Subject: Eight-channel electronic pipette

Our laboratories fill 96-well plates column by column, all day, with gloved hands. We need a rechargeable, hand-held electronic pipette that moves eight equal doses at once, and expect to sell 5,000 a year.

It must dose 30 to 300 µl, settable in 1 µl steps, with every channel within 2 µl at 300 µl. A full fill should take no more than 2.5 s, and a charge should last 400 full transfers. Volume and mode are set with the thumb. Without tips it should be no taller than 240 mm and no heavier than 220 g.

It takes our standard tips at 9 mm pitch. Their collars measure 6.8 mm outside and 5.2 mm at the mouth, narrow by 0.07 mm per mm, and seat 7 mm deep with 0.04 mm of press. Tips in a rack stand up to 0.4 mm out of line, yet all eight must seal with a push of 100 N or less. Throwing them off should take at most 20 N of thumb force and 6 mm of travel.

The row must turn to any angle to the hand and stay there. Only the tips may touch liquid. Whatever meets its vapour must come off without tools and survive an autoclave at 121 °C for 20 minutes. The rest works at 5 to 40 °C and is wiped with 70% ethanol.

Users are rough: allow 60 N from a thumb, 30 N where the instrument hangs on the index finger, and 25 N upward on a single channel.

It charges at 5 V from a USB micro-B cable or our bench stand, whose two contact pins are 16.6 mm apart.

We assemble in-house and have a toolroom, moulding and machining. Regular suppliers cover castings, sheet metal, wire, springs, rubber, plating, printed parts and circuit boards.

**Design reasoning**

## What the bench asks for

Eight channels at 9 mm pitch leave little room between centres. Steps of 1 µl need a drive that resolves 0.5 µl or better. One end of the instrument goes into steam while the other holds a battery, so the joint between them must part by hand, swivel and still locate the pistons. The load cases are 60 N on the ejector button, 30 N under the finger rest, and 25 N on an outer channel, 31.5 mm from the axis.

## Eight equal doses

| Choice | Sized | Verdict |
|---|---|---|
| One large piston and a manifold | 2,400 µl in 15.3 mm needs Ø14.1 | A blocked tip sends its share to the others |
| Eight pistons, Ø4 | 23.9 mm stroke, 3.4 s at 7 mm/s | Too slow |
| Eight pistons, Ø6 | Leaves 0.4 mm of wall in a Ø6.8 cylinder | Too thin |
| **Eight pistons, Ø5** | 19.6 mm² × 15.3 mm = 300 µl; wall 0.8 to 0.9 mm | Chosen |

An air cushion keeps liquid in the tip: 300 µl stands over 4 mm below the cone. The stroke is 15.7 mm, which leaves 0.4 mm for calibration. Another 2.3 mm below home blows out the last drop (45 µl).

All pistons hang on one bar. A Ø2.98 pushrod guides it in a Ø3 bush 32 mm long. Tilt at an outer channel is 0.02/32 × 31.5 = 0.02 mm, or 0.4 µl. A 10 mm bush would give 1.2 µl, most of the allowance. A 1 mm rubber strip squeezed into 0.8 mm takes the end play out of the piston heads.

## Turning steps into microlitres

A stepper with 24 steps a turn carries a threaded rotor round an M3 × 0.5 screw. A cross pin in a slot stops the screw turning. One step is 0.5/24 × 19.6 = 0.41 µl. At 7 mm/s a fill takes 15.3/7 = 2.2 s.

The screw only touches the pushrod, so the head can leave without a coupling to undo. A return spring keeps the two together and takes up the thread's play. It gives 6.4 to 9 N, against an estimated 4 N of seal drag. Torque is 13 N × 1.34 mm × (0.06 lead + 0.17 friction) = 4 N·mm, half the motor's rated 8. Friction exceeds lead, so the screw holds its place with the motor off.

## Fitting the drive into one hand

Putting display and board above the screw's highest point would raise them 36 mm, to about 251 mm overall. Instead the screw rises between the board in front and the cell behind. Height without tips is then 214.7 mm.

A dual encoder on top carries a wheel for the mode and a knob for the volume. Pressing the knob starts a dose. The cap over the shells extends into a hook for the index finger.

## Tips on, tips off

On rigid cones, a tip standing 0.4 mm high gains 0.4 × 0.07 = 0.028 mm of press on top of 0.04. It would grip about 70% harder. So each cylinder slides against its own spring: 7.6 N of preload, 10.6 N after 1 mm, then a solid stop. At an estimated 9 N seating force a cone yields 0.5 mm, and the 0.4 mm of unevenness still fits. Up to the stops, the whole row takes 8 × 10.6 = 85 N.

For ejection I estimate 6.5 N a tip plus 3 to 4 N of springs.

| Stripping | Thumb force | Travel |
|---|---|---|
| All eight at once | 55 N | short |
| **Four pairs, 0.6 mm apart** | about 17 N | last pair free at 3.9 mm |
| One by one, 0.6 mm apart | about 10 N | over 6 mm |

By this estimate pairs meet both limits, and they load the bar evenly. A tip is free after 0.04/0.07 = 0.57 mm, just before the next pair is met. The button travels 5 mm.

## A head that swivels and comes off

A union collar, M18 × 1, clamps the stem's rim against the frame with about 140 N. Friction holds the head at any angle. Rocking needs 140 × 8.3 = 1,160 N·mm, and 25 N on an outer channel gives 790. A PTFE washer under the rim slips before the thread does, so swivelling cannot undo the collar.

The ejector rod presses on a round fork ring, which works at every angle. The rod is cranked 7 mm to pass the motor. At its arm, 60 N × 15.5 mm on 1.53 mm³ gives 610 MPa, and about 750 at the inside of the bend, so it is spring wire.

## Materials on each side of the collar

The head sees steam, the handle only ethanol. The case's two faces alone are 12 cm³: 95 g in steel, 20 g in glass-filled PPS. With the same walls, steel would break the 220 g limit.

| Pieces | Material | Process | What it asks |
|---|---|---|---|
| Shells, cap | PC-ABS | injection moulding | even walls, draft |
| Fascia, button, wheel, knob; window | ABS; PC | injection moulding | crush ribs on shafts and rod |
| Frame | PA6-GF30 | injection moulding, side core | drafted bore |
| Case, cover | PPS-GF40 | injection moulding | openings along the pull |
| Stem, piston bar | PPS-GF40 | moulded over bush and pushrod | grooves that key the inserts |
| Cylinders, collar | PVDF | injection moulding; bores reamed, collar core unscrewed | no parting line on a cone |
| Pistons, fork | PEI | injection moulding | parting outside the air space |
| Shroud halves, ejector bar | PP | injection moulding | draft |
| Seals; cushion | EPDM | compression moulding; die cutting | parting behind the lip |
| Pushrod; bush; slip washer | stainless 303; phosphor bronze; PTFE | turning; rod ground, bush reamed | short overhang |
| Lead screw; stand contacts | stainless 304; brass | cold heading; screw thread rolled | few steps in diameter |
| Ejector rod | stainless 301 | wire bending | centre radii of 5 and 6 mm |
| Springs; piston retainer | stainless 304 | coiling; stamping | clear of solid length; holes clear of edges |
| Main board | FR4 | etched, reflowed, varnished | room for plugs |

At 5,000 a year, moulds suit the shaped pieces.

Bought: motor, encoder, display, home sensor, 420 mAh cell, tips, screws, inserts, pins, washer and clip.

## Order of assembly

1. Load cushion, pistons and seals into the bar and screw on the retainer.
2. Put washer, collar and fork on the stem. Pass the pushrod through the bush; add spring, washer and clip.
3. Lay cylinders and springs in the case, lower the pistons into their bores, and screw on the cover.
4. Add shroud springs, ejector bar and shroud halves.
5. Fit motor, screw, pin, board with ejector rod, and cell to the frame.
6. Bond fascia and window to the front shell and close the shells; add button, cap, wheel and knob.
7. Screw on the head, leak-test, and calibrate by weighing water.

## Check against the brief

| Target | Verdict |
|---|---|
| 5,000 a year | not costed |
| 30 to 300 µl, 1 µl steps | met: 0.41 µl a step |
| Within 2 µl at 300 µl | to be tested; guide tilt uses 0.4 µl |
| Fill in 2.5 s | to be tested under load; 2.2 s at set speed |
| 400 transfers | to be tested; 35.2 mm at 7 mm/s and 2 W is 10 J of the cell's 5,600 J, about 550 before standby. Display and home sensor take 250 J an hour, so firmware must switch them off between transfers |
| Volume and mode by thumb | met: knob and wheel |
| 240 mm; 220 g | met: 214.7 mm; about 195 g |
| Tips 0.4 mm uneven, 100 N | to be tested; 85 N at full yield |
| Ejection 20 N, 6 mm | force to be tested, about 17 N; travel met, 5 mm |
| Any angle, stays put | to be tested; about 7 N on the shroud, 37 mm from the axis, should turn it |
| Head off without tools | met: under five turns of the collar |
| Autoclave, ethanol, 5 to 40 °C | to be tested |
| 60 N thumb | to be tested on the ejector's whole path and on the knob; about 750 MPa in the rod, which spring wire bears with a tensile strength over 1,500 MPa |
| 30 N finger | not shown yet; about 29 MPa in the cap, less in its lugs and the shells' screw bosses, against some 50 MPa at yield. Sharp corners at the lugs' roots raise the stress there, so the cap must be load-tested after ethanol |
| 25 N on one channel | to be tested; solid stop after 1 mm, but the margin against rocking rests on an estimated clamp force |
| Micro-B and stand | spacing met: contacts 16.6 mm apart; charging at 5 V to be tested from both |

One point stays open: the ejection steps have 0.03 mm in hand. Tighter tips would overlap two pairs and raise the force, perhaps past 20 N, so the step height must be set from measured tips before release.

Trade-offs I accept:
- With cones fully retreated, only 0.5 mm remains between the outer tip collars and the ejector bar.
- The cross pin has 0.03 mm at each end of its slot, so firmware must end the travel.
- The head must be dried and recalibrated after each autoclaving.

design.py (build123d, millimetres) builds the pieces and their assembly, and ends with product, the parts list, where each made piece names the folder of its shop programs. Its other words: bodies: what moves as one, the first standing still; joins: how the copies of a body hold; joints: a tree, each at 0 in the pose drawn; after: joints that move first; holds_by: the pair that keeps a setting, or hand, or load; stops: copies that meet at the end of a range; couples: gears, screws, belts and cables; followers: pushed along until they touch; springs: their two ends; order: each copy with the way it comes from, and how far; show: about six seconds of the product at work; stands: false if it is held, hung or bolted down; comes_out: pulls right out; yearly: how many are made in a year; spec: the ratings, loads, sizes and flows of such a product; harnesses: wires and cables with their ends, holds and runs, cut to length. Part 1 of 2:

FILE: design.py
"""Eight-channel electronic pipette, 30 to 300 microlitres."""
from functools import cache
from math import radians, tan

from build123d import *


DRAFT, FINE = 1, 0.5  # degrees: usual, and on faces that others rest on
LEAN = tan(radians(DRAFT))
FRONT, BACK = -1, 1
BASE = (Align.CENTER, Align.CENTER, Align.MIN)
PILOT, HARD_PILOT, CLEAR, SINK, BOSS = 1.8, 1.9, 2.4, 4.5, 4.6  # for 2.2 mm thread-forming screws; hard: glass-filled plastics
PLAY, CRUSH_RIB, CRUSH = 0.2, 0.8, 0.1  # between moulded faces; a crush rib's diameter, and how far it is crushed
LIP = 1.2  # how far a housing's back half laps into the front half

# Channels: pitch 9, tip 200 on tip cone 200
CHANNELS, PITCH = 8, 9
ROW = [(k - (CHANNELS - 1) / 2) * PITCH for k in range(CHANNELS)]
TIP_LENGTH, TIP_COLLAR, TIP_MOUTH, TIP_SEAT = 51, 11, 5.2, 7
CONE_END, CONE_LENGTH, CONE_TAPER, CONE_LEAD_IN = 4.75, 10, 0.07, 0.3
CYLINDER, CYLINDER_FLANGE, CYLINDER_PLAY = 6.8, 8.4, 0.16
BORE, BORE_FLOOR, STROKE, BLOW_OUT = 5, 13.3, 15.7, 2.3  # 15.3 of the stroke give 300 microlitres, the rest is for calibration
CONE_YIELD, EJECT, EJECT_STEP, KEY_TRAVEL = 1, 5, 0.6, 0.5  # one pair of tips is free before the next step meets its own
PISTON_LENGTH, PISTON_SHANK, PISTON_HEAD, SEAL_SEAT, SEAL_SHOULDER = 24, 3, 4.6, (1, 2.8), -0.6
PISTON_NOSE = [(0, 0), (1.1, 0), (1.5, 0.5), (1.5, SEAL_SEAT[0])]

# Head: heights count from the underside of the ejector bar
HEAD_Z = 52.5
CONE_Z = TIP_LENGTH - TIP_SEAT - HEAD_Z
EJECTOR_LENGTH, EJECTOR_WIDTH, EJECTOR_HOLE, LEDGE_LENGTH, LEDGE_Z = 76, 12, 5.9, 60, 7.7
EJECTOR_STEPS = [((CHANNELS - 2 * k) * PITCH, k * EJECT_STEP) for k in range(1, CHANNELS // 2)]  # length, rise
SHROUD_WALL, SHROUD_LOW, SHROUD_TOP, SHROUD_SAG, SHROUD_CROWN = 1.6, 4.7, 74.7, 2.5, 4
SHROUD_ROWS = [  # height, half width, depth, fullness
    (0, 39.5, 10.5, 1), (13, 42.4, 11.5, 1), (26, 45.1, 12.4, 1), (39, 47.1, 13.1, 1),
    (52, 48.6, 13.6, 1), (65, 49.4, 13.9, 1), (78, 49.6, 14, 1)]
SHROUD_SCREWS, SHROUD_SEAT = [(s * x, z) for x, z in ((40.1, 27), (42, 64), (12, 70.4)) for s in (-1, 1)], 8
WALL, ROOF_Z = 1.5, 72.95
CASE_WIDTH, CASE_DEPTH, CASE_LOW, CASE_TOP = 75, 6.3, 9, 62.5  # the case and all inside it
CASE_SPLIT = (CYLINDER + CYLINDER_PLAY) / 2
CASE_SCREWS, STEM_SCREWS, CASE_BOSS = [(-38.5, 34), (38.5, 34)], [(-4.5, 59.3), (4.5, 59.3)], 6
FLANGE_Z, SPRING_RIB, STOP_RIB, STOP_Y = CASE_LOW + WALL, 23.5, 27.5, 2.55
WELLS, WELL, WELL_FLOOR, WELL_ROOF = (-26, 26), 5.2, 57.5, 71.5  # for the shroud's springs
WELL_Y = WALL - CASE_DEPTH + WELL / 2
BAR_LENGTH, BAR_HEIGHT, BAR_SCREW = 70, 10, (18, 6.3)
CUSHION, CUSHION_LENGTH, CUSHION_WIDTH, CUSHION_GAP = 1, 67.8, 4, 0.8
CHANNEL_TOP = 2 * WALL + CUSHION_GAP
BEAM = CHANNEL_TOP + WALL
BAR_FACE, BAR_Z = -PISTON_HEAD / 2, STOP_RIB + WALL + BLOW_OUT
RETAINER, RETAINER_LOW, RETAINER_TOP, RETAINER_EAR, RETAINER_CORNER = 0.4, 0.3, 4.5, 5, 0.8
GUIDE, PUSHROD, PUSHROD_LENGTH = 3, 2.98, 60
GROOVE, CLIP_Z, CLIP_WIDTH, KEY_Z, KEY_WIDTH = 2.3, 58.2, 0.65, 2, 1.2
BUSH, BUSH_LENGTH, BUSH_GROOVE, BUSH_GROOVE_WIDTH = 5, 32, 4.2, 1.5
STEM, STEM_LENGTH, STEM_FOOT, STEM_FLOOR, STEM_FLANGE, STEM_RIM, STEM_BORE = 14, 28, 5.5, 7, 20.7, 16.6, 7.6
STEM_Z = CASE_TOP - STEM_FOOT
ROOF_NOTCHES = [(0, STEM + PLAY, -CASE_SPLIT), *[(x, WELL, WALL - CASE_DEPTH) for x in WELLS]]  # middle, width, y of the floor
LEG_WIDTH, LEG_Y, NOTCH_Y, FORK_Z = 4, 5, 6, 71.5
COLLAR, COLLAR_HEIGHT, COLLAR_Z = 22, 9, 75
THREAD, THREAD_LENGTH, TAKE_UP = 18, 5, 0.6  # the collar's thread M18 x 1, and how far it could still be tightened
SLIP_BORE, SLIP_WASHER, SLIP_THICK = 14.2, 16.8, 1.2
RIM_TOP = STEM_LENGTH - 1 - THREAD_LENGTH

# Handle: heights count from the lower edge of the shells
HANDLE_Z = HEAD_Z + STEM_Z + STEM_LENGTH
HANDLE_TOP = 104
HANDLE_ROWS = [  # height, half width, depth to the front and to the back, fullness
    (-13, 11.3, 10.6, 11, 0.5), (0, 11.5, 11.5, 11.5, 0.55), (13, 11.8, 13.2, 12.8, 0.66),
    (26, 12.2, 15.5, 14.3, 0.78), (39, 12.7, 17, 15.2, 0.84), (52, 13.2, 17.8, 15.5, 0.85),
    (65, 13.5, 18, 15.5, 0.85), (78, 13.8, 18, 15.5, 0.85), (91, 14, 18, 15.5, 0.85),
    (104, 14, 18, 15.5, 0.85), (117, 14, 18, 15.5, 0.85)]
SHELL_SCREWS, SHELL_SEAT, LUG = [(-8.2, 18), (8.2, 18)], 5.5, 1
SEAM_WALL, SEAMS = 2, [(1, 14), (22, 97.3)]  # the lapped stretches between the screws
CAP_SCREWS, CAP_LUG, SHELL_BOSS = [(-9.6, 100.2), (9.6, 100.2)], 6, 4.4
SKIN, FASCIA_EDGE = 1.1, -13
FASCIA = [(13.4, 103.9), (13.4, 80), (12.8, 59), (10.2, 41), (0, 39.5)]  # right half of the outline
WINDOW = [(0, 90), (10, 87.5), (10, 72), (9.5, 55.8), (0, 54.7)]
BUTTON_ROWS = [  # as for the shroud
    (92, 5, 5.2, 0.6), (95, 8.4, 9.4, 0.6), (98, 10.1, 13.9, 0.6),
    (101, 10.6, 17.6, 0.6), (104, 10.7, 19.9, 0.6), (107, 10.7, 20.8, 0.6)]
BUTTON_TOP, BUTTON_CROWN, TONGUE, TONGUE_Z, THUMB_Y = 106.5, 2.8, 5, 98.7, -28
CAP_HALF, CAP_TOP, CAP_CROWN, HOOK_ROOT, HOOK_TIP, HOOK_RADIUS = 14.3, 108.2, 2, 16, 35, 32
WHEEL, WHEEL_HEIGHT, WHEEL_Z, KNOB, KNOB_HEIGHT, KNOB_Z = 18, 8.5, 107.2, 10.5, 6.2, 115

# Drive and electronics
BUSHING, BUSHING_TOP, OUTER_SHAFT, OUTER_TOP, INNER_SHAFT, INNER_TOP = 7, 108, 6, 112.5, 3.5, 119.7
OUTER_FLAT, INNER_FLAT = 2.3, 0.75  # from the axis
FRAME_HALF, FRAME_DEPTH, FRAME_FLANGE, BARREL, BARREL_TOP, WAIST, MOTOR_Z, MOTOR_SEAT = 10.3, 12.4, 19.6, 17.4, 9.4, 11, 34.5, 2
MOTOR, MOTOR_LENGTH, MOTOR_BOSS, MOTOR_SCREWS = 20, 15, 7.2, [(6, 9.6), (-6, -9.6)]
SCREW, LEAD, SCREW_LENGTH, SCREW_FOOT, CROSS_PIN = 3, 0.5, 59, 5, 2
TOP_SPEED = 7  # mm a second: 336 full steps
SCREW_BLANK, THREAD_START = SCREW - 0.65 * LEAD, SCREW_FOOT + 1
FOOT_OUTLINE = [(0, 0), (0.8, 0), (SCREW_FOOT / 2, 0.5), (SCREW_FOOT / 2, SCREW_FOOT)]
SCREW_Z = HEAD_Z + BAR_Z + BEAM + PUSHROD_LENGTH - HANDLE_Z
PIN_Z = SCREW_Z + SCREW_FOOT / 2
ROD, ROD_Y, ROD_TIP_Y, ROD_LOW, ROD_TOP, CRANK_Z, CRANK_ANGLE, CRANK_RADIUS = 2.5, -12.5, -5.5, 7.4, 101.2, 18.5, 30, 6
ARM_END, ARM_RADIUS, ROD_GUIDE, ROD_PIN, ROD_PIN_Z, SPRING_SEAT = -28, 5, 88.2, 1, 48, MOTOR_Z - 0.1
BOARD_WIDTH, BOARD_THICK, BOARD_CORNER, BOARD_Y, BOARD_LOW, BOARD_TOP = 20.6, 1, 0.6, -9, 50.5, 101.8
BOARD_NECK, BOARD_SHOULDER = 13.6, 97
BOARD_FACE = BOARD_Y - BOARD_THICK
POSTS, CONTACTS, CONTACT, CONTACT_TAIL, CONTACT_LENGTH = [(7.6, 53.5), (-7.6, 90)], [(-8.3, 94.8), (8.3, 94.8)], 2.5, 1.3, 24.2
CONTACT_OUTLINE = [(0, -1.8), (CONTACT_TAIL / 2, -1.8), (CONTACT_TAIL / 2, 0), (CONTACT / 2, 0),
                   (CONTACT / 2, CONTACT_LENGTH - 0.4), (CONTACT / 2 - 0.4, CONTACT_LENGTH), (0, CONTACT_LENGTH)]
USB_Z, USB_EDGE, USB_TAB = 88.5, 12.2, 9.2  # USB micro-B
SPINE, SHELF_Y, POST, CELL = 7, 2.5, 4.8, (18, 7, 35)
DISPLAY, DISPLAY_Y, DISPLAY_Z, DISPLAY_LEG = (17, 2, 28), -15, 72, 7.7
ENCODER, ENCODER_TOP, SENSOR_Z = (12, 15, 9), HANDLE_TOP - WALL - 0.7, SCREW_Z + SCREW_LENGTH
SPRINGS = {  # wire, outside diameter, active coils, free length, fitted length
    "Cone spring": (0.8, 8.6, 2.5, 14, SPRING_RIB - FLANGE_Z - WALL),
    "Return spring": (0.6, 6.8, 34, 92, BAR_Z + BEAM + CLIP_Z - 0.5 - STEM_Z - STEM_FLOOR),
    "Shroud spring": (0.35, 4.8, 12, 21, WELL_ROOF - WELL_FLOOR),
    "Button spring": (0.35, 3.8, 14, 17, ROD_PIN_Z - ROD_PIN / 2 - SPRING_SEAT)}


def pull(start, end, taper=DRAFT, both=False, mode=Mode.ADD):
    """Extrudes the last front-view sketch from y = start to y = end; its walls lean in by the draft."""
    plain = extrude(amount=start - end, mode=Mode.PRIVATE).moved(Pos(Y=start)).solids()
    neutral = Plane((0, start, 0), z_dir=(0, end - start, 0))
    drafted = [s.draft(s.faces().filter_by(Plane.XZ, reverse=True), neutral, taper) for s in plain]
    add(drafted + [s.mirror(neutral) for s in drafted if both], mode=mode)


def turned(*points):
    """A round body about Z from its (radius, height) outline."""
    with BuildPart() as body:
        with BuildSketch(Plane.XZ):
            Polygon(*points, align=None)
        revolve()
    return body.part


def rounded(rows, side, inset=0):
    """A smooth half body on one side of y = 0. Fullness 0.55 is an ellipse, 1 a rounded box."""
    with BuildPart() as body:
        for z, half, depth, full in rows:
            a, b, y = half - inset, side * (depth - inset), -side * 0.5
            with BuildSketch(Plane.XY.offset(z)):
                with BuildLine():
                    Bezier((a, y), (a - LEAN * depth, y + full * (b - y)), (full * a - LEAN * depth, b), (0, b))
                    mirror(about=Plane.YZ)
                    Line((-a, y), (a, y))
                make_face()
        loft()
    return body.part


@cache
def grip(side, inset=0):
    """The handle's front or back, inset from its outer surface."""
    return rounded([(z, half, back if side == BACK else front, full) for z, half, front, back, full in HANDLE_ROWS], side, inset)


def arched(half, low, top, sag=0, crown=0):
    """A front-view outline whose lower edge sags and whose upper edge is crowned."""
    with BuildSketch() as outline:
        with BuildLine():
            left, right = (-half, low + sag), (half, low + sag)
            ThreePointArc(left, (0, low), right) if sag else Line(left, right)
            Line(right, (half, top - crown))
            ThreePointArc((half, top - crown), (0, top), (-half, top - crown))
            Line((-half, top - crown), left)
        make_face()
    return outline.sketch


def span(width, low, top, x=0):
    """A front-view rectangle between two heights."""
    with Locations((x, (low + top) / 2)):
        Rectangle(width, top - low)


def spots(places, diameter):
    """Circles of one size."""
    with Locations(*places):
        Circle(diameter / 2)


def seam(rows, wall, side, low, top):
    """Along both sides of a housing: the lip of the back half, or the rebate that takes it in the front half."""
    play = 0.1 if side == FRONT else 0
    with BuildSketch(Plane.XZ.offset(-0.3)) as strips:
        with BuildLine():
            outer, inner = (Spline(*[(half - inset, z) for z, half, *_ in rows]) for inset in (wall / 2 - play, wall - 0.1 + 4 * play))
            Line(outer @ 0, inner @ 0)
            Line(outer @ 1, inner @ 1)
        make_face()
        split(bisect_by=Plane.ZX.offset(low - 2 * play))
        split(bisect_by=Plane.ZX.offset(top + 2 * play), keep=Keep.BOTTOM)
        mirror(about=Plane.YZ)
    extrude(strips.sketch, amount=0.3 + LIP + 2 * play, dir=(0, -1, 0), mode=Mode.SUBTRACT if side == FRONT else Mode.ADD)


def ribbed_bore(diameter, flat, depth):
    """The hole for a flatted shaft, with three crush ribs."""
    reach = CRUSH_RIB / 2 - CRUSH
    with BuildPart() as bore:
        with BuildSketch():
            Circle(diameter / 2 + 0.1)
            split(bisect_by=Plane.YZ.offset(flat + 0.1), keep=Keep.BOTTOM)
        extrude(amount=depth, taper=FINE)
        with Locations((flat + reach, 0)):
            Cylinder(CRUSH_RIB / 2, depth, align=BASE, mode=Mode.SUBTRACT)
        with PolarLocations(diameter / 2 + reach, 2, 120, 240):
            Cylinder(CRUSH_RIB / 2, depth, align=BASE, mode=Mode.SUBTRACT)
    return bore.part


# ---- channels

def make_tip():
    foot = TIP_LENGTH - TIP_COLLAR
    outside = [(0.55, 0), (1.1, 9), (1.8, 14), (2.6, foot), (3.1, foot + 4.5), (3.2, TIP_LENGTH - 1), (3.4, TIP_LENGTH - 1), (3.4, TIP_LENGTH)]
    # the collar's bore is relieved on both sides of a narrow sealing ring
    bore = [((TIP_MOUTH - depth * CONE_TAPER) / 2 + relief, TIP_LENGTH - depth)
            for depth, relief in ((0, 0.04), (4.7, 0.08), (4.9, 0), (5.1, 0), (5.3, 0.08), (TIP_COLLAR, 0.04))]
    with BuildPart() as tip:
        add(turned(*outside, *bore, (1.45, 14), (0.75, 9), (0.2, 0)))
        with Locations((0, 0, foot)), PolarLocations(2.75, 8):  # ribs, on which it stands in its rack
            Box(0.5, 0.5, 4.5, align=BASE)
    return tip.part


def make_cylinder():
    r, rim, flange, top = CYLINDER / 2, CYLINDER_FLANGE / 2, FLANGE_Z - CONE_Z, STOP_RIB - CONE_YIELD - CONE_Z
    with BuildPart() as cylinder:
        add(turned((0, 0), (CONE_END / 2 - CONE_LEAD_IN, 0), *[((CONE_END + z * CONE_TAPER) / 2, z) for z in (CONE_LEAD_IN, CONE_LENGTH)],
                   (2.75, 11.9), (r - 0.07, 13), (r, flange), (rim, flange), (rim, flange + WALL), (r, flange + WALL), (r - 0.13, top), (0, top)))
        # air passage, bore and lead-in for the seal
        add(turned((0, 0), (1.05, 0), (1.2, BORE_FLOOR - 0.8), (BORE / 2, BORE_FLOOR), (BORE / 2, top - 0.8), (2.8, top), (0, top)), mode=Mode.SUBTRACT)
    return cylinder.part


def make_piston():
    (low, top), neck, shank, rim = SEAL_SEAT, PISTON_LENGTH - WALL, PISTON_SHANK / 2, PISTON_HEAD / 2
    with BuildPart() as piston:  # the head's chamfer leads it under the cushion
        add(turned(*PISTON_NOSE, (1.2, low), (1.2, top), (2.2, top), (2.2, top + 1.2), (shank, top + 2), (shank, neck),
                   (rim, neck), (rim, PISTON_LENGTH - 0.3), (rim - 0.3, PISTON_LENGTH), (0, PISTON_LENGTH)))
    return piston.part


def make_lip_seal():
    """A closed cap over the piston's nose, so that the lip is the only way out for the air."""
    (low, top), lip = SEAL_SEAT, BORE / 2 + 0.15
    with BuildPart() as seal:  # 50 Shore A, greased: only the lip touches the bore
        add(turned(*PISTON_NOSE, (1.1, low), (1.1, top + 0.1), (2.2, top + 0.1), (2.3, SEAL_SHOULDER),
                   (lip, -1.5), (lip, -1.8), (2, -1.8), (1.6, -0.9), (0, -0.9)))
    return seal.part


def make_spring(name):
    wire, outside, _, _, fitted = SPRINGS[name]
    with BuildPart() as spring:
        Cylinder(outside / 2, fitted, align=BASE)
        Cylinder(outside / 2 - wire, fitted, align=BASE, mode=Mode.SUBTRACT)
    return spring.part


# ---- head

def make_pushrod():
    r = PUSHROD / 2
    with BuildPart() as rod:  # the lower groove keys it in the bar, the upper takes an E-clip DIN 6799 2.3
        Cylinder(r, PUSHROD_LENGTH, align=BASE)
        chamfer(rod.edges().sort_by(Axis.Z)[-1], 0.3)
        for z, width in ((KEY_Z, KEY_WIDTH), (CLIP_Z, CLIP_WIDTH)):
            add(make_ring(GROOVE, GUIDE, z, z + width), mode=Mode.SUBTRACT)
    return rod.part


def make_piston_bar():
    x, z = BAR_SCREW
    with BuildPart() as bar:
        for y in (BAR_FACE, WALL - BAR_FACE):
            with BuildSketch(Plane.XZ):
                span(BAR_LENGTH, 0, BEAM)
                spots([(-x, z), (x, z)], BOSS)
            pull(0, y, FINE)
        with BuildSketch(Plane.XZ):  # gusset
            Polygon((-x, BEAM - 1), (x, BEAM - 1), (x, z + 1), (3, BAR_HEIGHT - 0.5), (-3, BAR_HEIGHT - 0.5), (-x, z + 1), align=None)
        extrude(amount=WALL / 2, both=True)
        with BuildSketch(Plane.XZ):  # socket of the pushrod
            span(6.4, BEAM - 0.5, BAR_HEIGHT)
        extrude(amount=3, both=True)
        with BuildSketch(Plane.XZ):  # channel for the pistons' heads and the cushion
            span(CUSHION_LENGTH + PLAY, WALL, CHANNEL_TOP)
        pull(0.1 - BAR_FACE, BAR_FACE - 1, -FINE, mode=Mode.SUBTRACT)
        with BuildSketch():
            with Locations(*[(x, -2) for x in ROW]):
                SlotCenterToCenter(4, PISTON_SHANK + 0.2, rotation=90)
        extrude(amount=2 * WALL - 1, mode=Mode.SUBTRACT)
        with BuildSketch(Plane.XZ):
            spots([(-x, z), (x, z)], HARD_PILOT)
        extrude(amount=5, both=True, mode=Mode.SUBTRACT)
        add(make_pushrod().moved(Pos(Z=BEAM)), mode=Mode.SUBTRACT)
    return bar.part


def make_cushion():
    with BuildPart() as cushion:  # presses each piston's head on the channel's floor, so that none has end play
        with BuildSketch():
            RectangleRounded(CUSHION_LENGTH, CUSHION_WIDTH, RETAINER_CORNER)
        extrude(amount=CUSHION)
    return cushion.part


def make_retainer():
    x, z = BAR_SCREW
    with BuildPart() as retainer:
        with BuildSketch() as outline:
            span(BAR_LENGTH, RETAINER_LOW, RETAINER_TOP)
            for side in (-1, 1):
                span(RETAINER_EAR, RETAINER_LOW, z + RETAINER_EAR / 2, side * x)
            fillet(outline.vertices(), RETAINER_CORNER)
            with Locations((-x, z), (x, z)):
                Circle(CLEAR / 2, mode=Mode.SUBTRACT)
        extrude(amount=RETAINER)
    return retainer.part


def make_case(side):
    """The deep front holds each cylinder with its spring in an open slot; the cover at the back closes the slots."""
    inner, floor = CASE_WIDTH - 2 * WALL, side * (CASE_DEPTH - WALL)
    root, upper_slot = floor + side * 0.5, CASE_SPLIT - 0.1  # the cylinder's draft makes it slimmer at the upper rib
    with BuildPart() as case:
        with BuildSketch(Plane.XZ) as outline:
            span(CASE_WIDTH, CASE_LOW, CASE_TOP)
            fillet(outline.vertices().group_by(Axis.Y)[-1], WALL)
            spots(CASE_SCREWS, CASE_BOSS)
        pull(CASE_SPLIT, side * CASE_DEPTH, FINE)
        with BuildSketch(Plane.XZ):
            span(inner, FLANGE_Z - 0.04, CASE_TOP - WALL)
            with Locations(*CASE_SCREWS):
                Circle(CASE_BOSS / 2, mode=Mode.SUBTRACT)
        pull(CASE_SPLIT, floor, FINE, mode=Mode.SUBTRACT)
        # seat of the cone springs; stop for the rising cylinders and the falling piston bar
        for z, edge in ((SPRING_RIB, upper_slot if side == BACK else upper_slot - PLAY), (STOP_RIB, side * STOP_Y)):
            with BuildSketch(Plane.XZ):
                span(inner - side * WALL - 1, z, z + WALL)
            pull(root, edge, FINE)
        with BuildSketch(Plane.XZ):  # bosses that clamp the stem's foot
            spots(STEM_SCREWS, CASE_BOSS)
        pull(root, side * CASE_SPLIT, FINE)
        if side == FRONT:
            with BuildSketch(Plane.XZ):
                spots(STEM_SCREWS, CASE_BOSS)
            pull(root, -CASE_SPLIT - 6, FINE)
            with BuildSketch(Plane.XZ):  # wells for the shroud's springs, and the notch for the stem
                for x in WELLS:
                    span(WELL + 2 * WALL, WELL_FLOOR - WALL, CASE_TOP - 0.5, x)
            pull(root, CASE_SPLIT, FINE)
            for x, width, depth in ROOF_NOTCHES:
                with BuildSketch(Plane.XZ):
                    span(width, WELL_FLOOR, CASE_TOP + 1, x)
                pull(depth, CASE_DEPTH, -FINE, mode=Mode.SUBTRACT)
            for z, radius in ((CASE_LOW, CASE_SPLIT), (SPRING_RIB, upper_slot)):
                with BuildSketch(Plane.XY.offset(z - PLAY)):
                    with Locations(*[(x, 2) for x in ROW]):
                        SlotCenterToCenter(4, 2 * radius, rotation=90)
                extrude(amount=WALL + 2 * PLAY, mode=Mode.SUBTRACT)
        for places, end in ((CASE_SCREWS, WALL - CASE_DEPTH), (STEM_SCREWS, -CASE_SPLIT - 5)):
            with BuildSketch(Plane.XZ.offset(-end)):  # for M2 inserts and screws
                spots(places, 3 if side == FRONT else 2.2)
            extrude(amount=-20, mode=Mode.SUBTRACT)
        if side == BACK:
            with BuildSketch(Plane.XZ):  # fingers that close the wells
                for x in WELLS:
                    span(1.2, WELL_FLOOR + 0.5, CASE_TOP - 0.5, x)
            pull(root, WELL_Y + WELL / 2, FINE)
    return case.part


def stem_bore():
    return turned((0, STEM_FLOOR), (STEM_BORE / 2 - 0.2, STEM_FLOOR), (STEM_BORE / 2, STEM_LENGTH), (0, STEM_LENGTH))


def make_stem():
    with BuildPart() as stem:
        add(make_ring(GUIDE, STEM, 0, STEM_LENGTH))
        add(make_ring(GUIDE, STEM_RIM, STEM_FLANGE, RIM_TOP))
        add([stem_bore(), make_bush()], mode=Mode.SUBTRACT)
        for side in (FRONT, BACK):
            with BuildSketch(Plane.XZ):  # flats of the foot; the shoulders over them stand on the case
                span(STEM + 1, -1, STEM_FOOT)
            pull(side * CASE_SPLIT, side * STEM, -FINE, mode=Mode.SUBTRACT)
            with BuildSketch(Plane.XZ):  # ways for the ejector fork
                span(LEG_WIDTH + 0.3, 0, STEM_LENGTH + 1)
            pull(side * (LEG_Y - 0.1), side * STEM, -FINE, mode=Mode.SUBTRACT)
        with BuildSketch(Plane.XZ):  # for two screws through the foot, and to drain the bore
            spots([(x, z - STEM_Z) for x, z in STEM_SCREWS], 2.2)
            span(WALL, STEM_FLOOR, STEM_FLOOR + WALL)
        extrude(amount=STEM, both=True, mode=Mode.SUBTRACT)
    return stem.part


def make_bush():
    with BuildPart() as bush:  # the groove keys it in the stem
        add(make_ring(GUIDE, BUSH, 0, BUSH_LENGTH))
        add(make_ring(BUSH_GROOVE, BUSH, KEY_Z, KEY_Z + BUSH_GROOVE_WIDTH), mode=Mode.SUBTRACT)
    return bush.part


def make_ejector_fork():
    r, ring, top = STEM / 2 - 0.1, STEM_Z + STEM_LENGTH + EJECT - FORK_Z, HANDLE_Z + ROD_LOW - HEAD_Z - FORK_Z
    with BuildPart() as fork:
        add(make_ring(STEM_BORE, 2 * r, ring, top))
        with BuildSketch(Plane.XZ):  # draft under the ring
            Polygon((0, ring), (-STEM, ring + STEM * LEAN), (-STEM, 0), (STEM, 0), (STEM, ring + STEM * LEAN), align=None)
        extrude(amount=STEM, both=True, mode=Mode.SUBTRACT)
        with BuildSketch():  # legs
            Circle(r)
            Rectangle(LEG_WIDTH, STEM, mode=Mode.INTERSECT)
            Rectangle(STEM, 2 * LEG_Y, mode=Mode.SUBTRACT)
        extrude(amount=top)
        with BuildSketch(Plane.YZ):  # the shroud's roof keeps it by these notches; the legs push with their ends
            for side in (FRONT, BACK):
                span(2, ROOF_Z - PLAY - FORK_Z, SHROUD_TOP + PLAY - FORK_Z, side * (NOTCH_Y + 1))
        extrude(amount=LEG_WIDTH, both=True, mode=Mode.SUBTRACT)
    return fork.part


def make_collar():
    r = COLLAR / 2
    with BuildPart() as collar:  # a union nut: it clamps the stem's rim to the frame, and its mouth clears the frame's flange
        add(turned((STEM / 2 + 0.15, 0), (r - 0.4, 0), (r - 0.1, 0.3), (r + 0.1, COLLAR_HEIGHT), (THREAD / 2, COLLAR_HEIGHT),
                   (THREAD / 2, WALL), (STEM / 2 + 0.15, WALL)))
        add(make_ring(0, FRAME_FLANGE + 2 * PLAY, COLLAR_HEIGHT - TAKE_UP, COLLAR_HEIGHT), mode=Mode.SUBTRACT)
        with Locations((0, 0, 2)), PolarLocations(r - 0.4, 10):  # grip ribs
            Cone(0.2, 0.7, COLLAR_HEIGHT - 2, align=BASE)
    return collar.part


def make_slip_washer():
    with BuildPart() as washer:  # it slips long before the collar's thread does, so that swivelling cannot undo the collar
        add(make_ring(SLIP_BORE, SLIP_WASHER, 0, SLIP_THICK))
    return washer.part


def make_ejector_bar():
    with BuildPart() as bar:
        with BuildSketch(Plane.XY.offset(CASE_LOW)):
            RectangleRounded(EJECTOR_LENGTH, EJECTOR_WIDTH, 3)
        extrude(amount=1.3 - CASE_LOW, taper=DRAFT)
        with BuildSketch():
            RectangleRounded(EJECTOR_LENGTH - 0.6, EJECTOR_WIDTH - 0.6, 2.7)
        extrude(amount=1.3)
        with BuildSketch(Plane.XY.offset(LEDGE_Z)):  # ledges, shut in by the shroud
            Rectangle(LEDGE_LENGTH, EJECTOR_WIDTH + 4.8)
        extrude(amount=CASE_LOW - LEDGE_Z)
        with BuildSketch(Plane.XY.offset(CASE_LOW)):
            RectangleRounded(EJECTOR_LENGTH - 2.8, EJECTOR_WIDTH - 2.8, 1.6)
        extrude(amount=WALL - CASE_LOW, taper=DRAFT, mode=Mode.SUBTRACT)
        for length, rise in EJECTOR_STEPS:  # between its walls the floor rises in steps, which strip the tips in pairs
            with Locations((0, 0, rise)):
                Box(length + 2 * WALL, EJECTOR_WIDTH - 2, WALL, align=BASE)
            Box(length, EJECTOR_WIDTH - 3.4, rise, align=BASE, mode=Mode.SUBTRACT)
        with Locations(*[(x, 0) for x in ROW]):
            Cylinder(EJECTOR_HOLE / 2, CASE_LOW, align=BASE, mode=Mode.SUBTRACT)
    return bar.part


def shroud_body(side, inset, low, sag=0):
    with BuildPart() as body:
        with BuildSketch(Plane.XZ):
            add(arched(50, low, SHROUD_TOP - inset, sag, SHROUD_CROWN))
        pull(0, side * 20)
        add(rounded(SHROUD_ROWS, side, inset), mode=Mode.INTERSECT)
    return body.part


def make_shroud(side):
    with BuildPart() as room:
        add(shroud_body(side, SHROUD_WALL, LEDGE_Z - 0.13))
        with BuildSketch(Plane.XZ):  # screw bosses, and pads over the springs
            spots(SHROUD_SCREWS, BOSS)
            for x, z in SHROUD_SCREWS[-2:]:
                span(BOSS, z, SHROUD_TOP, x)
            for x in WELLS:
                span(WELL, WELL_ROOF, SHROUD_TOP, x)
        pull(0, side * 20, -FINE, mode=Mode.SUBTRACT)
        if side == BACK:
            with BuildSketch(Plane.XZ):
                spots(SHROUD_SCREWS, SINK + 2.4)
            pull(SHROUD_SEAT - 1.3, 20, -DRAFT, mode=Mode.SUBTRACT)
        with BuildSketch(Plane.XZ):  # a rib that bears on the ejector bar's ledge, and two that slide on the case
            span(LEDGE_LENGTH, CASE_LOW + PLAY, CASE_LOW + PLAY + 1.2)
            for x in WELLS:
                span(1, CASE_LOW + 1, SPRING_RIB, x)
        pull(side * (CASE_DEPTH + PLAY), side * 20, -DRAFT, mode=Mode.SUBTRACT)
    with BuildPart() as shroud:
        add(shroud_body(side, 0, SHROUD_LOW, SHROUD_SAG))
        ends = shroud.faces().sort_by(Axis.Z)
        fillet([e for e in ends[0].edges() + ends[-1].edges() if abs(e.center().Y) > 2], 1)
        add(room, mode=Mode.SUBTRACT)
        with BuildSketch():
            RectangleRounded(EJECTOR_LENGTH + 0.4, EJECTOR_WIDTH + 0.4, 3.2)
        extrude(amount=LEDGE_Z + 0.5, mode=Mode.SUBTRACT)
        with BuildSketch(Plane.XY.offset(FORK_Z)):  # round the stem, with a tongue for the fork's notch
            Circle(STEM / 2 + 0.2)
            with Locations((0, side * (NOTCH_Y + 1.05))):
                Rectangle(LEG_WIDTH, 2, mode=Mode.SUBTRACT)
        extrude(amount=5, mode=Mode.SUBTRACT)
        # a ledge under the whole end of the fork's leg, on a web that is tied to wall and roof
        for width, low, top, edge in ((LEG_WIDTH - 0.2, FORK_Z - 1.2, FORK_Z, LEG_Y + 0.1), (1.4, CASE_TOP + EJECT + 0.3, FORK_Z - 1, LEG_Y + 0.1),
                                      (1.4, CASE_TOP, ROOF_Z + 0.5, STEM / 2 + 0.3)):
            with BuildSketch(Plane.XZ):
                span(width, low, top)
            pull(side * edge, side * 13, -FINE)
        seam(SHROUD_ROWS, SHROUD_WALL, side, CASE_LOW, SHROUD_TOP - SHROUD_CROWN - SHROUD_WALL)
        for places, depth in ((SHROUD_SCREWS[:-2], 8.5), (SHROUD_SCREWS[-2:], 11.5)):
            with BuildSketch(Plane.XZ):
                spots(places, PILOT if side == FRONT else CLEAR + 0.1)
            pull(0, side * depth, FINE, mode=Mode.SUBTRACT)
        if side == BACK:
            with BuildSketch(Plane.XZ):
                spots(SHROUD_SCREWS, SINK)
            pull(SHROUD_SEAT, 20, -DRAFT, mode=Mode.SUBTRACT)
    return shroud.part


# ---- drive

def motor_seat():
    low, nose = MOTOR_Z - MOTOR_SEAT, ROD_Y - 1.8  # the button's spring stands on the nose
    with BuildPart() as seat:
        with BuildSketch(Plane.XZ):
            span(2 * FRAME_HALF + 2, low, MOTOR_Z)
        pull(0, nose, FINE, both=True)
        with Locations(*[(x, y, low) for x, y in MOTOR_SCREWS]):  # flat pads under the motor's ears
            Cylinder(BOSS / 2, MOTOR_SEAT, align=BASE)
        with BuildSketch(Plane.XY.offset(low)):  # outline, notched for the screws and the ejector rod
            Polygon((0, nose), (2.8, nose), (5.5, -FRAME_DEPTH), (8.2, -10.4), (FRAME_HALF, 0), (8.2, 10.4), (5.5, FRAME_DEPTH), (0, FRAME_DEPTH),
                    align=None)
            mirror(about=Plane.YZ)
            for x, y, width in [(*place, 2.2) for place in MOTOR_SCREWS] + [(0, ROD_Y, ROD + 0.2)]:
                with Locations((x, 1.2 * y)):
                    SlotCenterToCenter(0.4 * abs(y), width, rotation=90, mode=Mode.SUBTRACT)
        extrude(amount=MOTOR_SEAT, mode=Mode.INTERSECT)
    return seat.part


def make_frame():
    spigot, seat, shelf = -1 - THREAD_LENGTH, MOTOR_Z - MOTOR_SEAT, SHELF_Y + WALL
    arm = 2 * (FRAME_HALF + POSTS[1][0])
    with BuildPart() as frame:
        add(turned((0, spigot), (THREAD / 2, spigot), (THREAD / 2, -1), (FRAME_FLANGE / 2, -1), (FRAME_FLANGE / 2, 0), (BARREL / 2, 0),
                   (BARREL / 2, BARREL_TOP - 0.5), (WAIST / 2, BARREL_TOP), (WAIST / 2, seat + 1), (0, seat + 1)))
        with BuildSketch(Plane.XZ):  # lugs, clamped between the shells
            with Locations((0, SHELL_SCREWS[0][1])):
                SlotOverall(20.4, BOSS + 0.6)
            with Locations(*SHELL_SCREWS):
                Circle(CLEAR / 2, mode=Mode.SUBTRACT)
        extrude(amount=LUG, both=True)
        add(motor_seat())
        with BuildSketch(Plane.XZ.offset(-FRAME_DEPTH)):  # spine behind the motor
            span(SPINE, MOTOR_Z - 0.5, BOARD_LOW)
        extrude(amount=FRAME_DEPTH - FRAME_HALF)
        with BuildSketch(Plane.XY.offset(BOARD_LOW)):  # floor under the cell
            Polygon((-CELL[0] / 2, SHELF_Y), (CELL[0] / 2, SHELF_Y), (SPINE / 2, FRAME_DEPTH), (-SPINE / 2, FRAME_DEPTH), align=None)
        extrude(amount=WALL)
        with BuildSketch(Plane.XZ.offset(-shelf)):  # shelf for the cell, with the board's posts
            span(2 * FRAME_HALF, BOARD_LOW, 83)
            span(arm, 80, POSTS[1][1] + arm / 2, POSTS[1][0])
        extrude(amount=WALL)
        with BuildSketch(Plane.XZ):  # cheeks that locate the cell and stiffen the shelf
            for side, top in ((-1, POSTS[1][1]), (1, 83)):
                span(1.1, BOARD_LOW, top, side * (FRAME_HALF - 0.55))
        pull(shelf, shelf + 4)
        with BuildSketch(Plane.XZ):
            spots(POSTS, POST)
        pull(SHELF_Y, BOARD_Y)
        with BuildSketch(Plane.XZ):
            spots(POSTS, PILOT)
        pull(BOARD_Y + 9.5, BOARD_Y, -FINE, mode=Mode.SUBTRACT)
        add(frame_bore(), mode=Mode.SUBTRACT)
        with BuildSketch(Plane.XZ):  # window for the ejector rod
            span(ROD + 0.3, ROD_LOW - 0.3, 24)
        pull(-2, -12, -DRAFT, mode=Mode.SUBTRACT)
        with BuildSketch(Plane.XZ):  # slot for the cross pin: its ends are the stroke's hard stops
            with Locations((0, PIN_Z + (STROKE - BLOW_OUT) / 2)):
                SlotOverall(STROKE + BLOW_OUT + CROSS_PIN + 0.06, CROSS_PIN + PLAY, rotation=90)
        pull(2, 12, -FINE, mode=Mode.SUBTRACT)
    return frame.part


def frame_bore():
    low, step = -1 - THREAD_LENGTH, ROD_LOW + 0.3
    return turned((0, low), (STEM / 2 + 0.18, low), (STEM / 2 + 0.06, step), (MOTOR_BOSS / 2 + 0.33, step), (MOTOR_BOSS / 2 + 0.08, MOTOR_Z), (0, MOTOR_Z))


def make_lead_screw():
    r = SCREW_FOOT / 2
    with BuildPart() as screw:  # thread M3 x 0.5, with PFPE grease; the foot is tapped M2, and the head swivels under its small land
        add(turned(*FOOT_OUTLINE, (SCREW_BLANK / 2, SCREW_FOOT), (SCREW_BLANK / 2, THREAD_START),
                   (SCREW / 2, THREAD_START), (SCREW / 2, SCREW_LENGTH), (0, SCREW_LENGTH)))
        with Locations((0, 0, r)):
            Cylinder(CROSS_PIN / 2, SCREW_FOOT + 1, rotation=(90, 0, 0), mode=Mode.SUBTRACT)
    return screw.part


def make_ejector_rod():
    rise = (ROD_TIP_Y - ROD_Y) / tan(radians(CRANK_ANGLE))
    with BuildPart() as rod:
        with BuildLine(Plane.YZ):  # cranked past the motor; its arm reaches forward under the thumb
            FilletPolyline((ROD_TIP_Y, ROD_LOW), (ROD_TIP_Y, CRANK_Z), (ROD_Y, CRANK_Z + rise), (ROD_Y, ROD_TOP), (ARM_END, ROD_TOP),
                           radius=(CRANK_RADIUS, CRANK_RADIUS, ARM_RADIUS))
        with BuildSketch(Plane((0, ROD_TIP_Y, ROD_LOW))):
            Circle(ROD / 2)
        sweep()
        with Locations((0, ROD_Y, ROD_PIN_Z)):
            Cylinder(ROD_PIN / 2, 2 * ROD, rotation=(0, 90, 0), mode=Mode.SUBTRACT)
    return rod.part


def make_board():
    with BuildPart() as board:  # heights run along -Y; the parts stand on +Z, which faces the back
        with BuildSketch(Plane.XY.rotated((180, 0, 0))) as outline:
            span(BOARD_WIDTH, BOARD_LOW, BOARD_SHOULDER)
            span(BOARD_NECK, BOARD_LOW, BOARD_TOP)
            span(USB_EDGE, USB_Z - USB_TAB / 2, USB_Z + USB_TAB / 2, USB_EDGE / 2)
            fillet(outline.vertices(), BOARD_CORNER)
            for places, diameter in ((POSTS, CLEAR), (CONTACTS, CONTACT_TAIL + 0.2)):
                with Locations(*places):
                    Circle(diameter / 2, mode=Mode.SUBTRACT)
        extrude(amount=-BOARD_THICK)
    return board.part


def make_contact():
    with BuildPart() as contact:
        add(turned(*CONTACT_OUTLINE))
    return contact.part


# ---- handle

def shell_body(side, inset):
    with BuildPart() as body:
        with BuildSketch(Plane.XZ):
            span(40, inset, HANDLE_TOP - inset)
        pull(0, side * 25, FINE)
        add(grip(side, inset), mode=Mode.INTERSECT)
    return body.part


def window_outline(margin=0):
    top, upper, waist, lower, low = [(x and x + margin, z + way * margin) for (x, z), way in zip(WINDOW, (1, 0.8, 0, -0.8, -1))]
    with BuildSketch() as outline:
        with BuildLine():
            ThreePointArc((-upper[0], upper[1]), top, upper)
            ThreePointArc((-lower[0], lower[1]), low, lower)
            for s in (-1, 1):
                ThreePointArc(*[(s * x, z) for x, z in (upper, waist, lower)])
        make_face()
        fillet(outline.vertices(), 3 + margin)
    return outline.sketch


def make_shell(side):
    with BuildPart() as room:
        add(shell_body(side, WALL))
        for low, top in SEAMS:
            with BuildSketch(Plane.XZ):  # the wall thickens toward the seam
                Polygon(*[(half - SEAM_WALL, z) for z, half, *_ in HANDLE_ROWS], (40, HANDLE_TOP / 2), align=None)
                with Locations((0, (low + top) / 2)):
                    Rectangle(30, top - low, mode=Mode.INTERSECT)
                mirror(about=Plane.YZ)
            pull(0, side * 12, -FINE, mode=Mode.SUBTRACT)
        with BuildSketch(Plane.XZ):
            spots(SHELL_SCREWS, SHELL_BOSS)
        pull(side * LUG, side * 25, -DRAFT, mode=Mode.SUBTRACT)
        with BuildSketch(Plane.XZ):  # bosses in the upper corners, which clamp the cap's lugs
            (x, z), r = CAP_SCREWS[1], SHELL_BOSS / 2 if side == FRONT else SINK / 2 + 1
            with Locations((x - r, z - r)):
                RectangleRounded(12, 12, r, align=Align.MIN)
            mirror(about=Plane.YZ)
        pull(0 if side == FRONT else CAP_LUG, side * 25, -FINE, mode=Mode.SUBTRACT)
        if side == FRONT:
            with BuildSketch(Plane.XZ):  # keeps the ejector rod in the frame's notch
                span(4, ROD_PIN_Z + 2, ROD_PIN_Z + 3.2)
            pull(ROD_Y - ROD / 2 - 0.3, -25, -DRAFT, mode=Mode.SUBTRACT)
        else:
            with BuildSketch(Plane.XZ):
                spots(SHELL_SCREWS, SINK + 2.2)
            pull(SHELL_SEAT - 1.2, 25, -DRAFT, mode=Mode.SUBTRACT)
            with BuildSketch(Plane.XZ):  # ribs behind the cell, which leave it room to swell
                for z in (60, 78):
                    span(12, z, z + 1)
            pull(SHELF_Y + WALL + CELL[1] + 0.7, 25, -DRAFT, mode=Mode.SUBTRACT)
            with BuildSketch(Plane.XZ):  # catches the encoder under a heavy thumb
                span(1, 88, ENCODER_TOP - ENCODER[2] - 0.5)
            pull(SHELF_Y, 25, -FINE, mode=Mode.SUBTRACT)
    with BuildPart() as shell:
        add(shell_body(side, 0))
        add(room, mode=Mode.SUBTRACT)
        for low, top in SEAMS:
            seam(HANDLE_ROWS, SEAM_WALL, side, low + 0.1, top - 0.1)
        for z, diameter in ((WALL / 2, BARREL + PLAY), (HANDLE_TOP - WALL / 2, BUSHING + PLAY)):
            with Locations((0, 0, z)):
                Cylinder(diameter / 2, WALL + 0.6, mode=Mode.SUBTRACT)
        for places, depth in ((SHELL_SCREWS, 8.5), (CAP_SCREWS, 13)):
            with BuildSketch(Plane.XZ):
                spots(places, PILOT if side == FRONT else CLEAR + 0.1)
            pull(0, side * depth, FINE, mode=Mode.SUBTRACT)
        if side == FRONT:
            with BuildSketch(Plane.XZ):  # opening for the fascia's frame
                add(window_outline(1.1))
            pull(-19, BOARD_FACE, -FINE, mode=Mode.SUBTRACT)
            with BuildSketch(Plane.XZ.offset(-BOARD_FACE)):  # slot for the button
                span(TONGUE + 0.3, TONGUE_Z - EJECT - 0.05, HANDLE_TOP + 1)
            extrude(amount=15, mode=Mode.SUBTRACT)
            with BuildSketch(Plane.XZ):  # notch for the USB socket
                span(6, USB_Z - 4.9, USB_Z + 4.9, 14)
            pull(0, BOARD_FACE - 0.2, mode=Mode.SUBTRACT)
        else:
            with BuildSketch(Plane.XZ):  # fills that notch up to the socket
                span(1.4, USB_Z - 4.8, USB_Z + 4.8, 13.2)
            pull(0, BOARD_Y + 3.2, 1)
            for places, seat in ((SHELL_SCREWS, SHELL_SEAT), (CAP_SCREWS, CAP_LUG + WALL)):
                with BuildSketch(Plane.XZ):
                    spots(places, SINK)
                pull(seat, 25, -DRAFT, mode=Mode.SUBTRACT)
            with BuildSketch(Plane.XZ):  # notches for the cap's lugs
                for x, z in CAP_SCREWS:
                    span(SHELL_BOSS + PLAY, z, HANDLE_TOP + 1, x)
            pull(CAP_LUG, 0, -FINE, mode=Mode.SUBTRACT)
            with BuildSketch(Plane.XZ):  # for the stand contacts
                spots(CONTACTS, CONTACT + 0.4)
            extrude(amount=-25, mode=Mode.SUBTRACT)
    return shell.part


def skin(outline, outer, inner):
    """What lies between two insets of the handle's front, inside a front-view outline."""
    with BuildPart() as layer:
        with BuildSketch(Plane.XZ.offset(-FASCIA_EDGE)):
            add(outline)
        extrude(amount=10)
        add(grip(FRONT, outer), mode=Mode.INTERSECT)
        add(grip(FRONT, inner), mode=Mode.SUBTRACT)
    return layer.part


def make_fascia():
    top, straight, waist, corner, low = FASCIA
    with BuildSketch() as outline:
        with BuildLine():
            Line((-top[0], top[1]), top)
            ThreePointArc((-corner[0], corner[1]), low, corner)
            for s in (-1, 1):
                Spline(*[(s * x, z) for x, z in (top, straight, waist, corner)])
        make_face()
        fillet(outline.vertices(), 3)
    with BuildPart() as fascia:
        add(skin(outline.sketch - window_outline(0.1), -SKIN, 0))
        add(skin(window_outline(1), 0, SKIN))  # frame that locates it and carries the window
        with BuildSketch(Plane.XZ):  # upper guide of the ejector rod
            span(6.4, ROD_GUIDE - WALL, ROD_GUIDE)
        pull(-17.2, BOARD_FACE - 0.4)
        with BuildSketch(Plane.XY.offset(ROD_GUIDE - 2)):
            with Locations((0, ROD_Y + 2)):
                SlotCenterToCenter(4, ROD + 0.2, rotation=90)
        extrude(amount=3, mode=Mode.SUBTRACT)
        with BuildSketch(Plane.XZ):
            with Locations((0, DISPLAY_Z)):
                Rectangle(DISPLAY[0] + 0.4, DISPLAY[2] + 0.4)
            span(TONGUE + 0.3, TONGUE_Z - EJECT - 0.3, HANDLE_TOP + 1)
        extrude(amount=25, mode=Mode.SUBTRACT)
    return fascia.part


def make_window():
    with BuildPart() as window:
        add(skin(window_outline(), -SKIN, 0))
    return window.part


def make_button():
    with BuildPart() as room:
        add(rounded(BUTTON_ROWS, FRONT, WALL).moved(Pos(0, FASCIA_EDGE, 0.7)))
        with BuildSketch(Plane.XZ):
            span(30, 95.5, HANDLE_TOP)
            add(arched(11, 90, BUTTON_TOP - WALL, crown=BUTTON_CROWN), mode=Mode.INTERSECT)
        pull(FASCIA_EDGE, -35, mode=Mode.INTERSECT)
        with BuildSketch(Plane.XZ):  # root of the tongue
            span(TONGUE + 0.2, TONGUE_Z - 0.15, HANDLE_TOP + 1)
        pull(-25, -35, -FINE, mode=Mode.SUBTRACT)
    with BuildPart() as oval:  # a shallow oval field in the front
        with BuildSketch(Plane.XZ.offset(-FASCIA_EDGE)), Locations((0, 99.3)):
            Ellipse(6.6, 5.2)
        extrude(amount=25)
        add(rounded(BUTTON_ROWS, FRONT, 0.3).moved(Pos(Y=FASCIA_EDGE)), mode=Mode.SUBTRACT)
    with BuildPart() as button:
        add(rounded(BUTTON_ROWS, FRONT).moved(Pos(Y=FASCIA_EDGE)))
        with BuildSketch(Plane.XZ):
            add(arched(11, 90, BUTTON_TOP, crown=BUTTON_CROWN))
        pull(FASCIA_EDGE, -35, mode=Mode.INTERSECT)
        fillet([e for e in button.faces().sort_by(Axis.Z)[-1].edges() if e.center().Y < FASCIA_EDGE - 2], 0.8)
        add([room.part, oval.part], mode=Mode.SUBTRACT)
        add(grip(FRONT, -SKIN - 0.2), mode=Mode.SUBTRACT)
        with BuildSketch(Plane.XZ):  # tongue, which runs in the shell's slot
            span(TONGUE - 0.1, TONGUE_Z, HANDLE_TOP - 0.05)
        pull(BOARD_FACE - 0.3, -25, -FINE)
        with BuildSketch(Plane.XZ):  # socket, pushed onto the rod's arm over three crush ribs; it pulls off for service
            spots([(0, ROD_TOP)], ROD + 0.05)
        pull(ARM_END, BOARD_FACE, -FINE, mode=Mode.SUBTRACT)
        with BuildSketch(Plane.XZ.offset(-ARM_END)):  # crushed by half the usual, as the tongue's walls are thin
            with Locations((0, ROD_TOP)), PolarLocations((ROD + CRUSH_RIB - CRUSH) / 2, 3, 30):
                Circle(CRUSH_RIB / 2)
        extrude(amount=-9)
        with BuildSketch(Plane.XZ):  # way for the rod's bend
            span(ROD + 0.1, TONGUE_Z - 1, ROD_TOP)
        pull(ROD_Y - ARM_RADIUS, BOARD_FACE, -FINE, mode=Mode.SUBTRACT)
    return button.part


def cap_roof(top, low):
    """The cap's crowned section, run straight over the shells and curved down into the finger hook."""
    with BuildPart() as roof:
        with BuildSketch(Plane.XZ.offset(-HOOK_ROOT)) as section:
            add(arched(CAP_HALF + 1, low, top, crown=CAP_CROWN))
        extrude(amount=50)
        revolve(section.sketch, Axis((0, HOOK_ROOT, CAP_TOP - HOOK_RADIUS), (-1, 0, 0)), 70)
    return roof.part


def make_cap():
    _, _, depth, _, full = HANDLE_ROWS[-1]
    nose = -depth - SKIN
    with BuildPart() as cap:
        add(cap_roof(CAP_TOP, HANDLE_TOP + 1))
        with Locations((0, HOOK_ROOT, HANDLE_TOP)):
            Box(2 * CAP_HALF + 2, 45, 1, align=(Align.CENTER, Align.MAX, Align.MIN))
        with BuildSketch(Plane.XY.offset(85)):
            with BuildLine():
                Bezier((CAP_HALF, 0), (CAP_HALF, full * nose), (full * CAP_HALF, nose), (0, nose))
                Bezier((CAP_HALF, 0), (CAP_HALF, 22), (7, HOOK_TIP), (0, HOOK_TIP))
                mirror(about=Plane.YZ)
            make_face()
        extrude(amount=30, mode=Mode.INTERSECT)
        crown = [f for f in cap.faces() if f.geom_type != GeomType.EXTRUSION and f.normal_at().Z > 0.5]
        fillet([e for f in crown for e in f.edges() if abs(e.center().Y - HOOK_ROOT) > 0.1], 1)
        hollow = [f for f in cap.faces().filter_by(GeomType.CYLINDER) if f.normal_at().Z < -0.5]
        fillet([e for f in hollow for e in f.edges() if e.center().Y > HOOK_ROOT + 1], 0.8)
        with Locations((0, 0, WHEEL_Z - 0.7)):  # well for the wheel
            Cylinder(WHEEL / 2 + 0.6, 5, align=BASE, mode=Mode.SUBTRACT)
            Cylinder(BUSHING / 2 + PLAY, 10, mode=Mode.SUBTRACT)
        with BuildSketch(Plane.XY.offset(HANDLE_TOP)):
            with Locations((0, -14), (0, 12.8)):
                SlotOverall(16, 3.4)
        extrude(amount=WALL, mode=Mode.SUBTRACT)
        with BuildSketch(Plane.XY.offset(HANDLE_TOP)):  # lugs, screwed between the shells
            with Locations(*[(x, CAP_LUG / 2) for x, _ in CAP_SCREWS]):
                Rectangle(SHELL_BOSS, CAP_LUG + 0.06)
        extrude(amount=-6.2, taper=FINE)
        with BuildSketch(Plane.XZ):
            spots(CAP_SCREWS, CLEAR)
        extrude(amount=CAP_LUG + 1, both=True, mode=Mode.SUBTRACT)
    return cap.part


def ribbed_dome(diameter, height, slope, corner, ribs):
    """A tapered knob with a rounded shoulder and grip ribs."""
    with BuildPart() as dome:
        for rib in (0, 0.3):
            r = diameter / 2 - 0.3 + rib
            with BuildSketch(Plane.XZ) as profile:
                Polygon((rib, 0), (r, 0), (r - slope, height - rib), (rib, height - rib), align=None)
                fillet(profile.vertices().group_by(Axis.Y)[-1].sort_by(Axis.X)[-1], corner)
            if rib:
                blade = extrude(amount=0.45, both=True, mode=Mode.PRIVATE)
                with PolarLocations(0, ribs):
                    add(blade)
            else:
                revolve()
    return dome.part

def make_wheel():
    hub, roof = BUSHING_TOP + 0.3 - WHEEL_Z, OUTER_TOP - WHEEL_Z
    with BuildPart() as wheel:
        add(ribbed_dome(WHEEL, WHEEL_HEIGHT, 1, 1.8, 12))
        add(turned((0, 0), (7.2, 0), (6.5, roof), (4.4, roof), (4.3, hub), (0, hub)), mode=Mode.SUBTRACT)
        add(ribbed_bore(OUTER_SHAFT, OUTER_FLAT, roof), mode=Mode.SUBTRACT)
        Cylinder(INNER_SHAFT / 2 + 0.25, WHEEL_HEIGHT, align=BASE, mode=Mode.SUBTRACT)
        with Locations((0, 0, KNOB_Z - 2 * KEY_TRAVEL - WHEEL_Z)):
            Cylinder(KNOB / 2 + 0.3, 3, align=BASE, mode=Mode.SUBTRACT)
    return wheel.part


def make_knob():
    with BuildPart() as knob:
        add(ribbed_dome(KNOB + 0.2, KNOB_HEIGHT, 1, 1.2, 10))
        add(turned((2.8, 0), (4, 0), (3.75, 1.8), (2.85, 1.8)), mode=Mode.SUBTRACT)
        add(ribbed_bore(INNER_SHAFT, INNER_FLAT, INNER_TOP - KNOB_Z), mode=Mode.SUBTRACT)
    return knob.part


# ---- bought parts

def make_motor():
    with BuildPart() as motor:
        Cylinder(MOTOR / 2, MOTOR_LENGTH, align=BASE)
        with BuildSketch():
            SlotCenterPoint((0, 0), MOTOR_SCREWS[0], 4.2)
            with Locations(*MOTOR_SCREWS):
                Circle(1, mode=Mode.SUBTRACT)
        extrude(amount=2)
        Cylinder(MOTOR_BOSS / 2, 1.6)
        Cylinder(3, 2 * MOTOR_LENGTH, mode=Mode.SUBTRACT)
    return motor.part


def make_rotor():
    return turned((SCREW / 2, 0), (2.97, 0), (2.97, MOTOR_LENGTH), (SCREW / 2, MOTOR_LENGTH))


def make_encoder():
    with BuildPart() as encoder:
        with Locations((0, BOARD_Y, ENCODER_TOP)):
            Box(*ENCODER, align=(Align.CENTER, Align.MIN, Align.MAX))
        add(turned((OUTER_SHAFT / 2 + 0.03, ENCODER_TOP), (BUSHING / 2, ENCODER_TOP), (BUSHING / 2, BUSHING_TOP), (OUTER_SHAFT / 2 + 0.03, BUSHING_TOP)))
    return encoder.part


def make_shaft(diameter, flat, bore, low, shoulder, top):
    with BuildPart() as shaft:
        add(make_ring(bore, diameter, low, top))
        with Locations((flat, 0, shoulder)):
            Box(diameter, diameter, top, align=(Align.MIN, Align.CENTER, Align.MIN), mode=Mode.SUBTRACT)
    return shaft.part


def make_display():
    with BuildPart() as display:
        Box(*DISPLAY)
        with Locations((-DISPLAY_LEG, 0), (DISPLAY_LEG, 0)):
            Box(1.6, BOARD_FACE - DISPLAY_Y, 8, align=(Align.CENTER, Align.MIN, Align.CENTER))
    return display.part


def make_sensor():
    with BuildPart() as sensor:  # ITR9608-F
        Box(13, 11, 6, align=(Align.CENTER, Align.MIN, Align.CENTER))
        with Locations((0, 8)):
            Box(5, 10, 7, mode=Mode.SUBTRACT)
    return sensor.part


def make_cell():
    with BuildPart() as cell:
        Box(*CELL, align=(Align.CENTER, Align.MIN, Align.MIN))
        fillet(cell.edges().filter_by(Axis.Z), 1.5)
    return cell.part


def make_screw(diameter, length, head, height, point):
    r = diameter / 2
    with BuildPart() as screw:
        add(turned((0, -length), (r - point / 2, -length), (r, point - length), (r, 0), (head / 2, 0), (head / 2, height / 2), (head / 3, height), (0, height)))
        with BuildSketch(Plane.XY.offset(height)):
            Rectangle(2.2, 0.5)
            Rectangle(0.5, 2.2)
        extrude(amount=-1, mode=Mode.SUBTRACT)
    return screw.part


def make_cross_pin():
    with BuildPart() as pin:  # ISO 2342: screwed in up to its plain shank, which runs in the frame's slot
        Cylinder(CROSS_PIN / 2, 6, align=BASE)
        with Locations((0, 0, 6)):
            Box(0.3, CROSS_PIN + 1, 1.4, mode=Mode.SUBTRACT)
    return pin.part


def make_ring(bore, outside, low, top):
    return turned((bore / 2, low), (outside / 2, low), (outside / 2, top), (bore / 2, top))


def make_e_clip():
    with BuildPart() as clip:
        add(make_ring(GROOVE, 6, 0, 0.6))
        Box(3, 1.9, 2, align=(Align.MIN, Align.CENTER, Align.CENTER), mode=Mode.SUBTRACT)
    return clip.part


def head(x=0, y=0, z=0):
    return [x, y, HEAD_Z + z]


def handle(x=0, y=0, z=0):
    return [x, y, HANDLE_Z + z]


if __name__ == "__main__":
    tip, cylinder, piston, seal = make_tip(), make_cylinder(), make_piston(), make_lip_seal()
    cone_spring, contact, insert = make_spring("Cone spring"), make_contact(), make_ring(2, 3, -4, 0)
    short_screw, middle_screw, long_screw = (make_screw(2.2, length, 4.2, 1.8, 1.8) for length in (6.5, 9.5, 13))
    motor_screw, case_screw, stem_screw = (make_screw(2, length, 4, 1.6, 0.3) for length in (4, 8, 14))
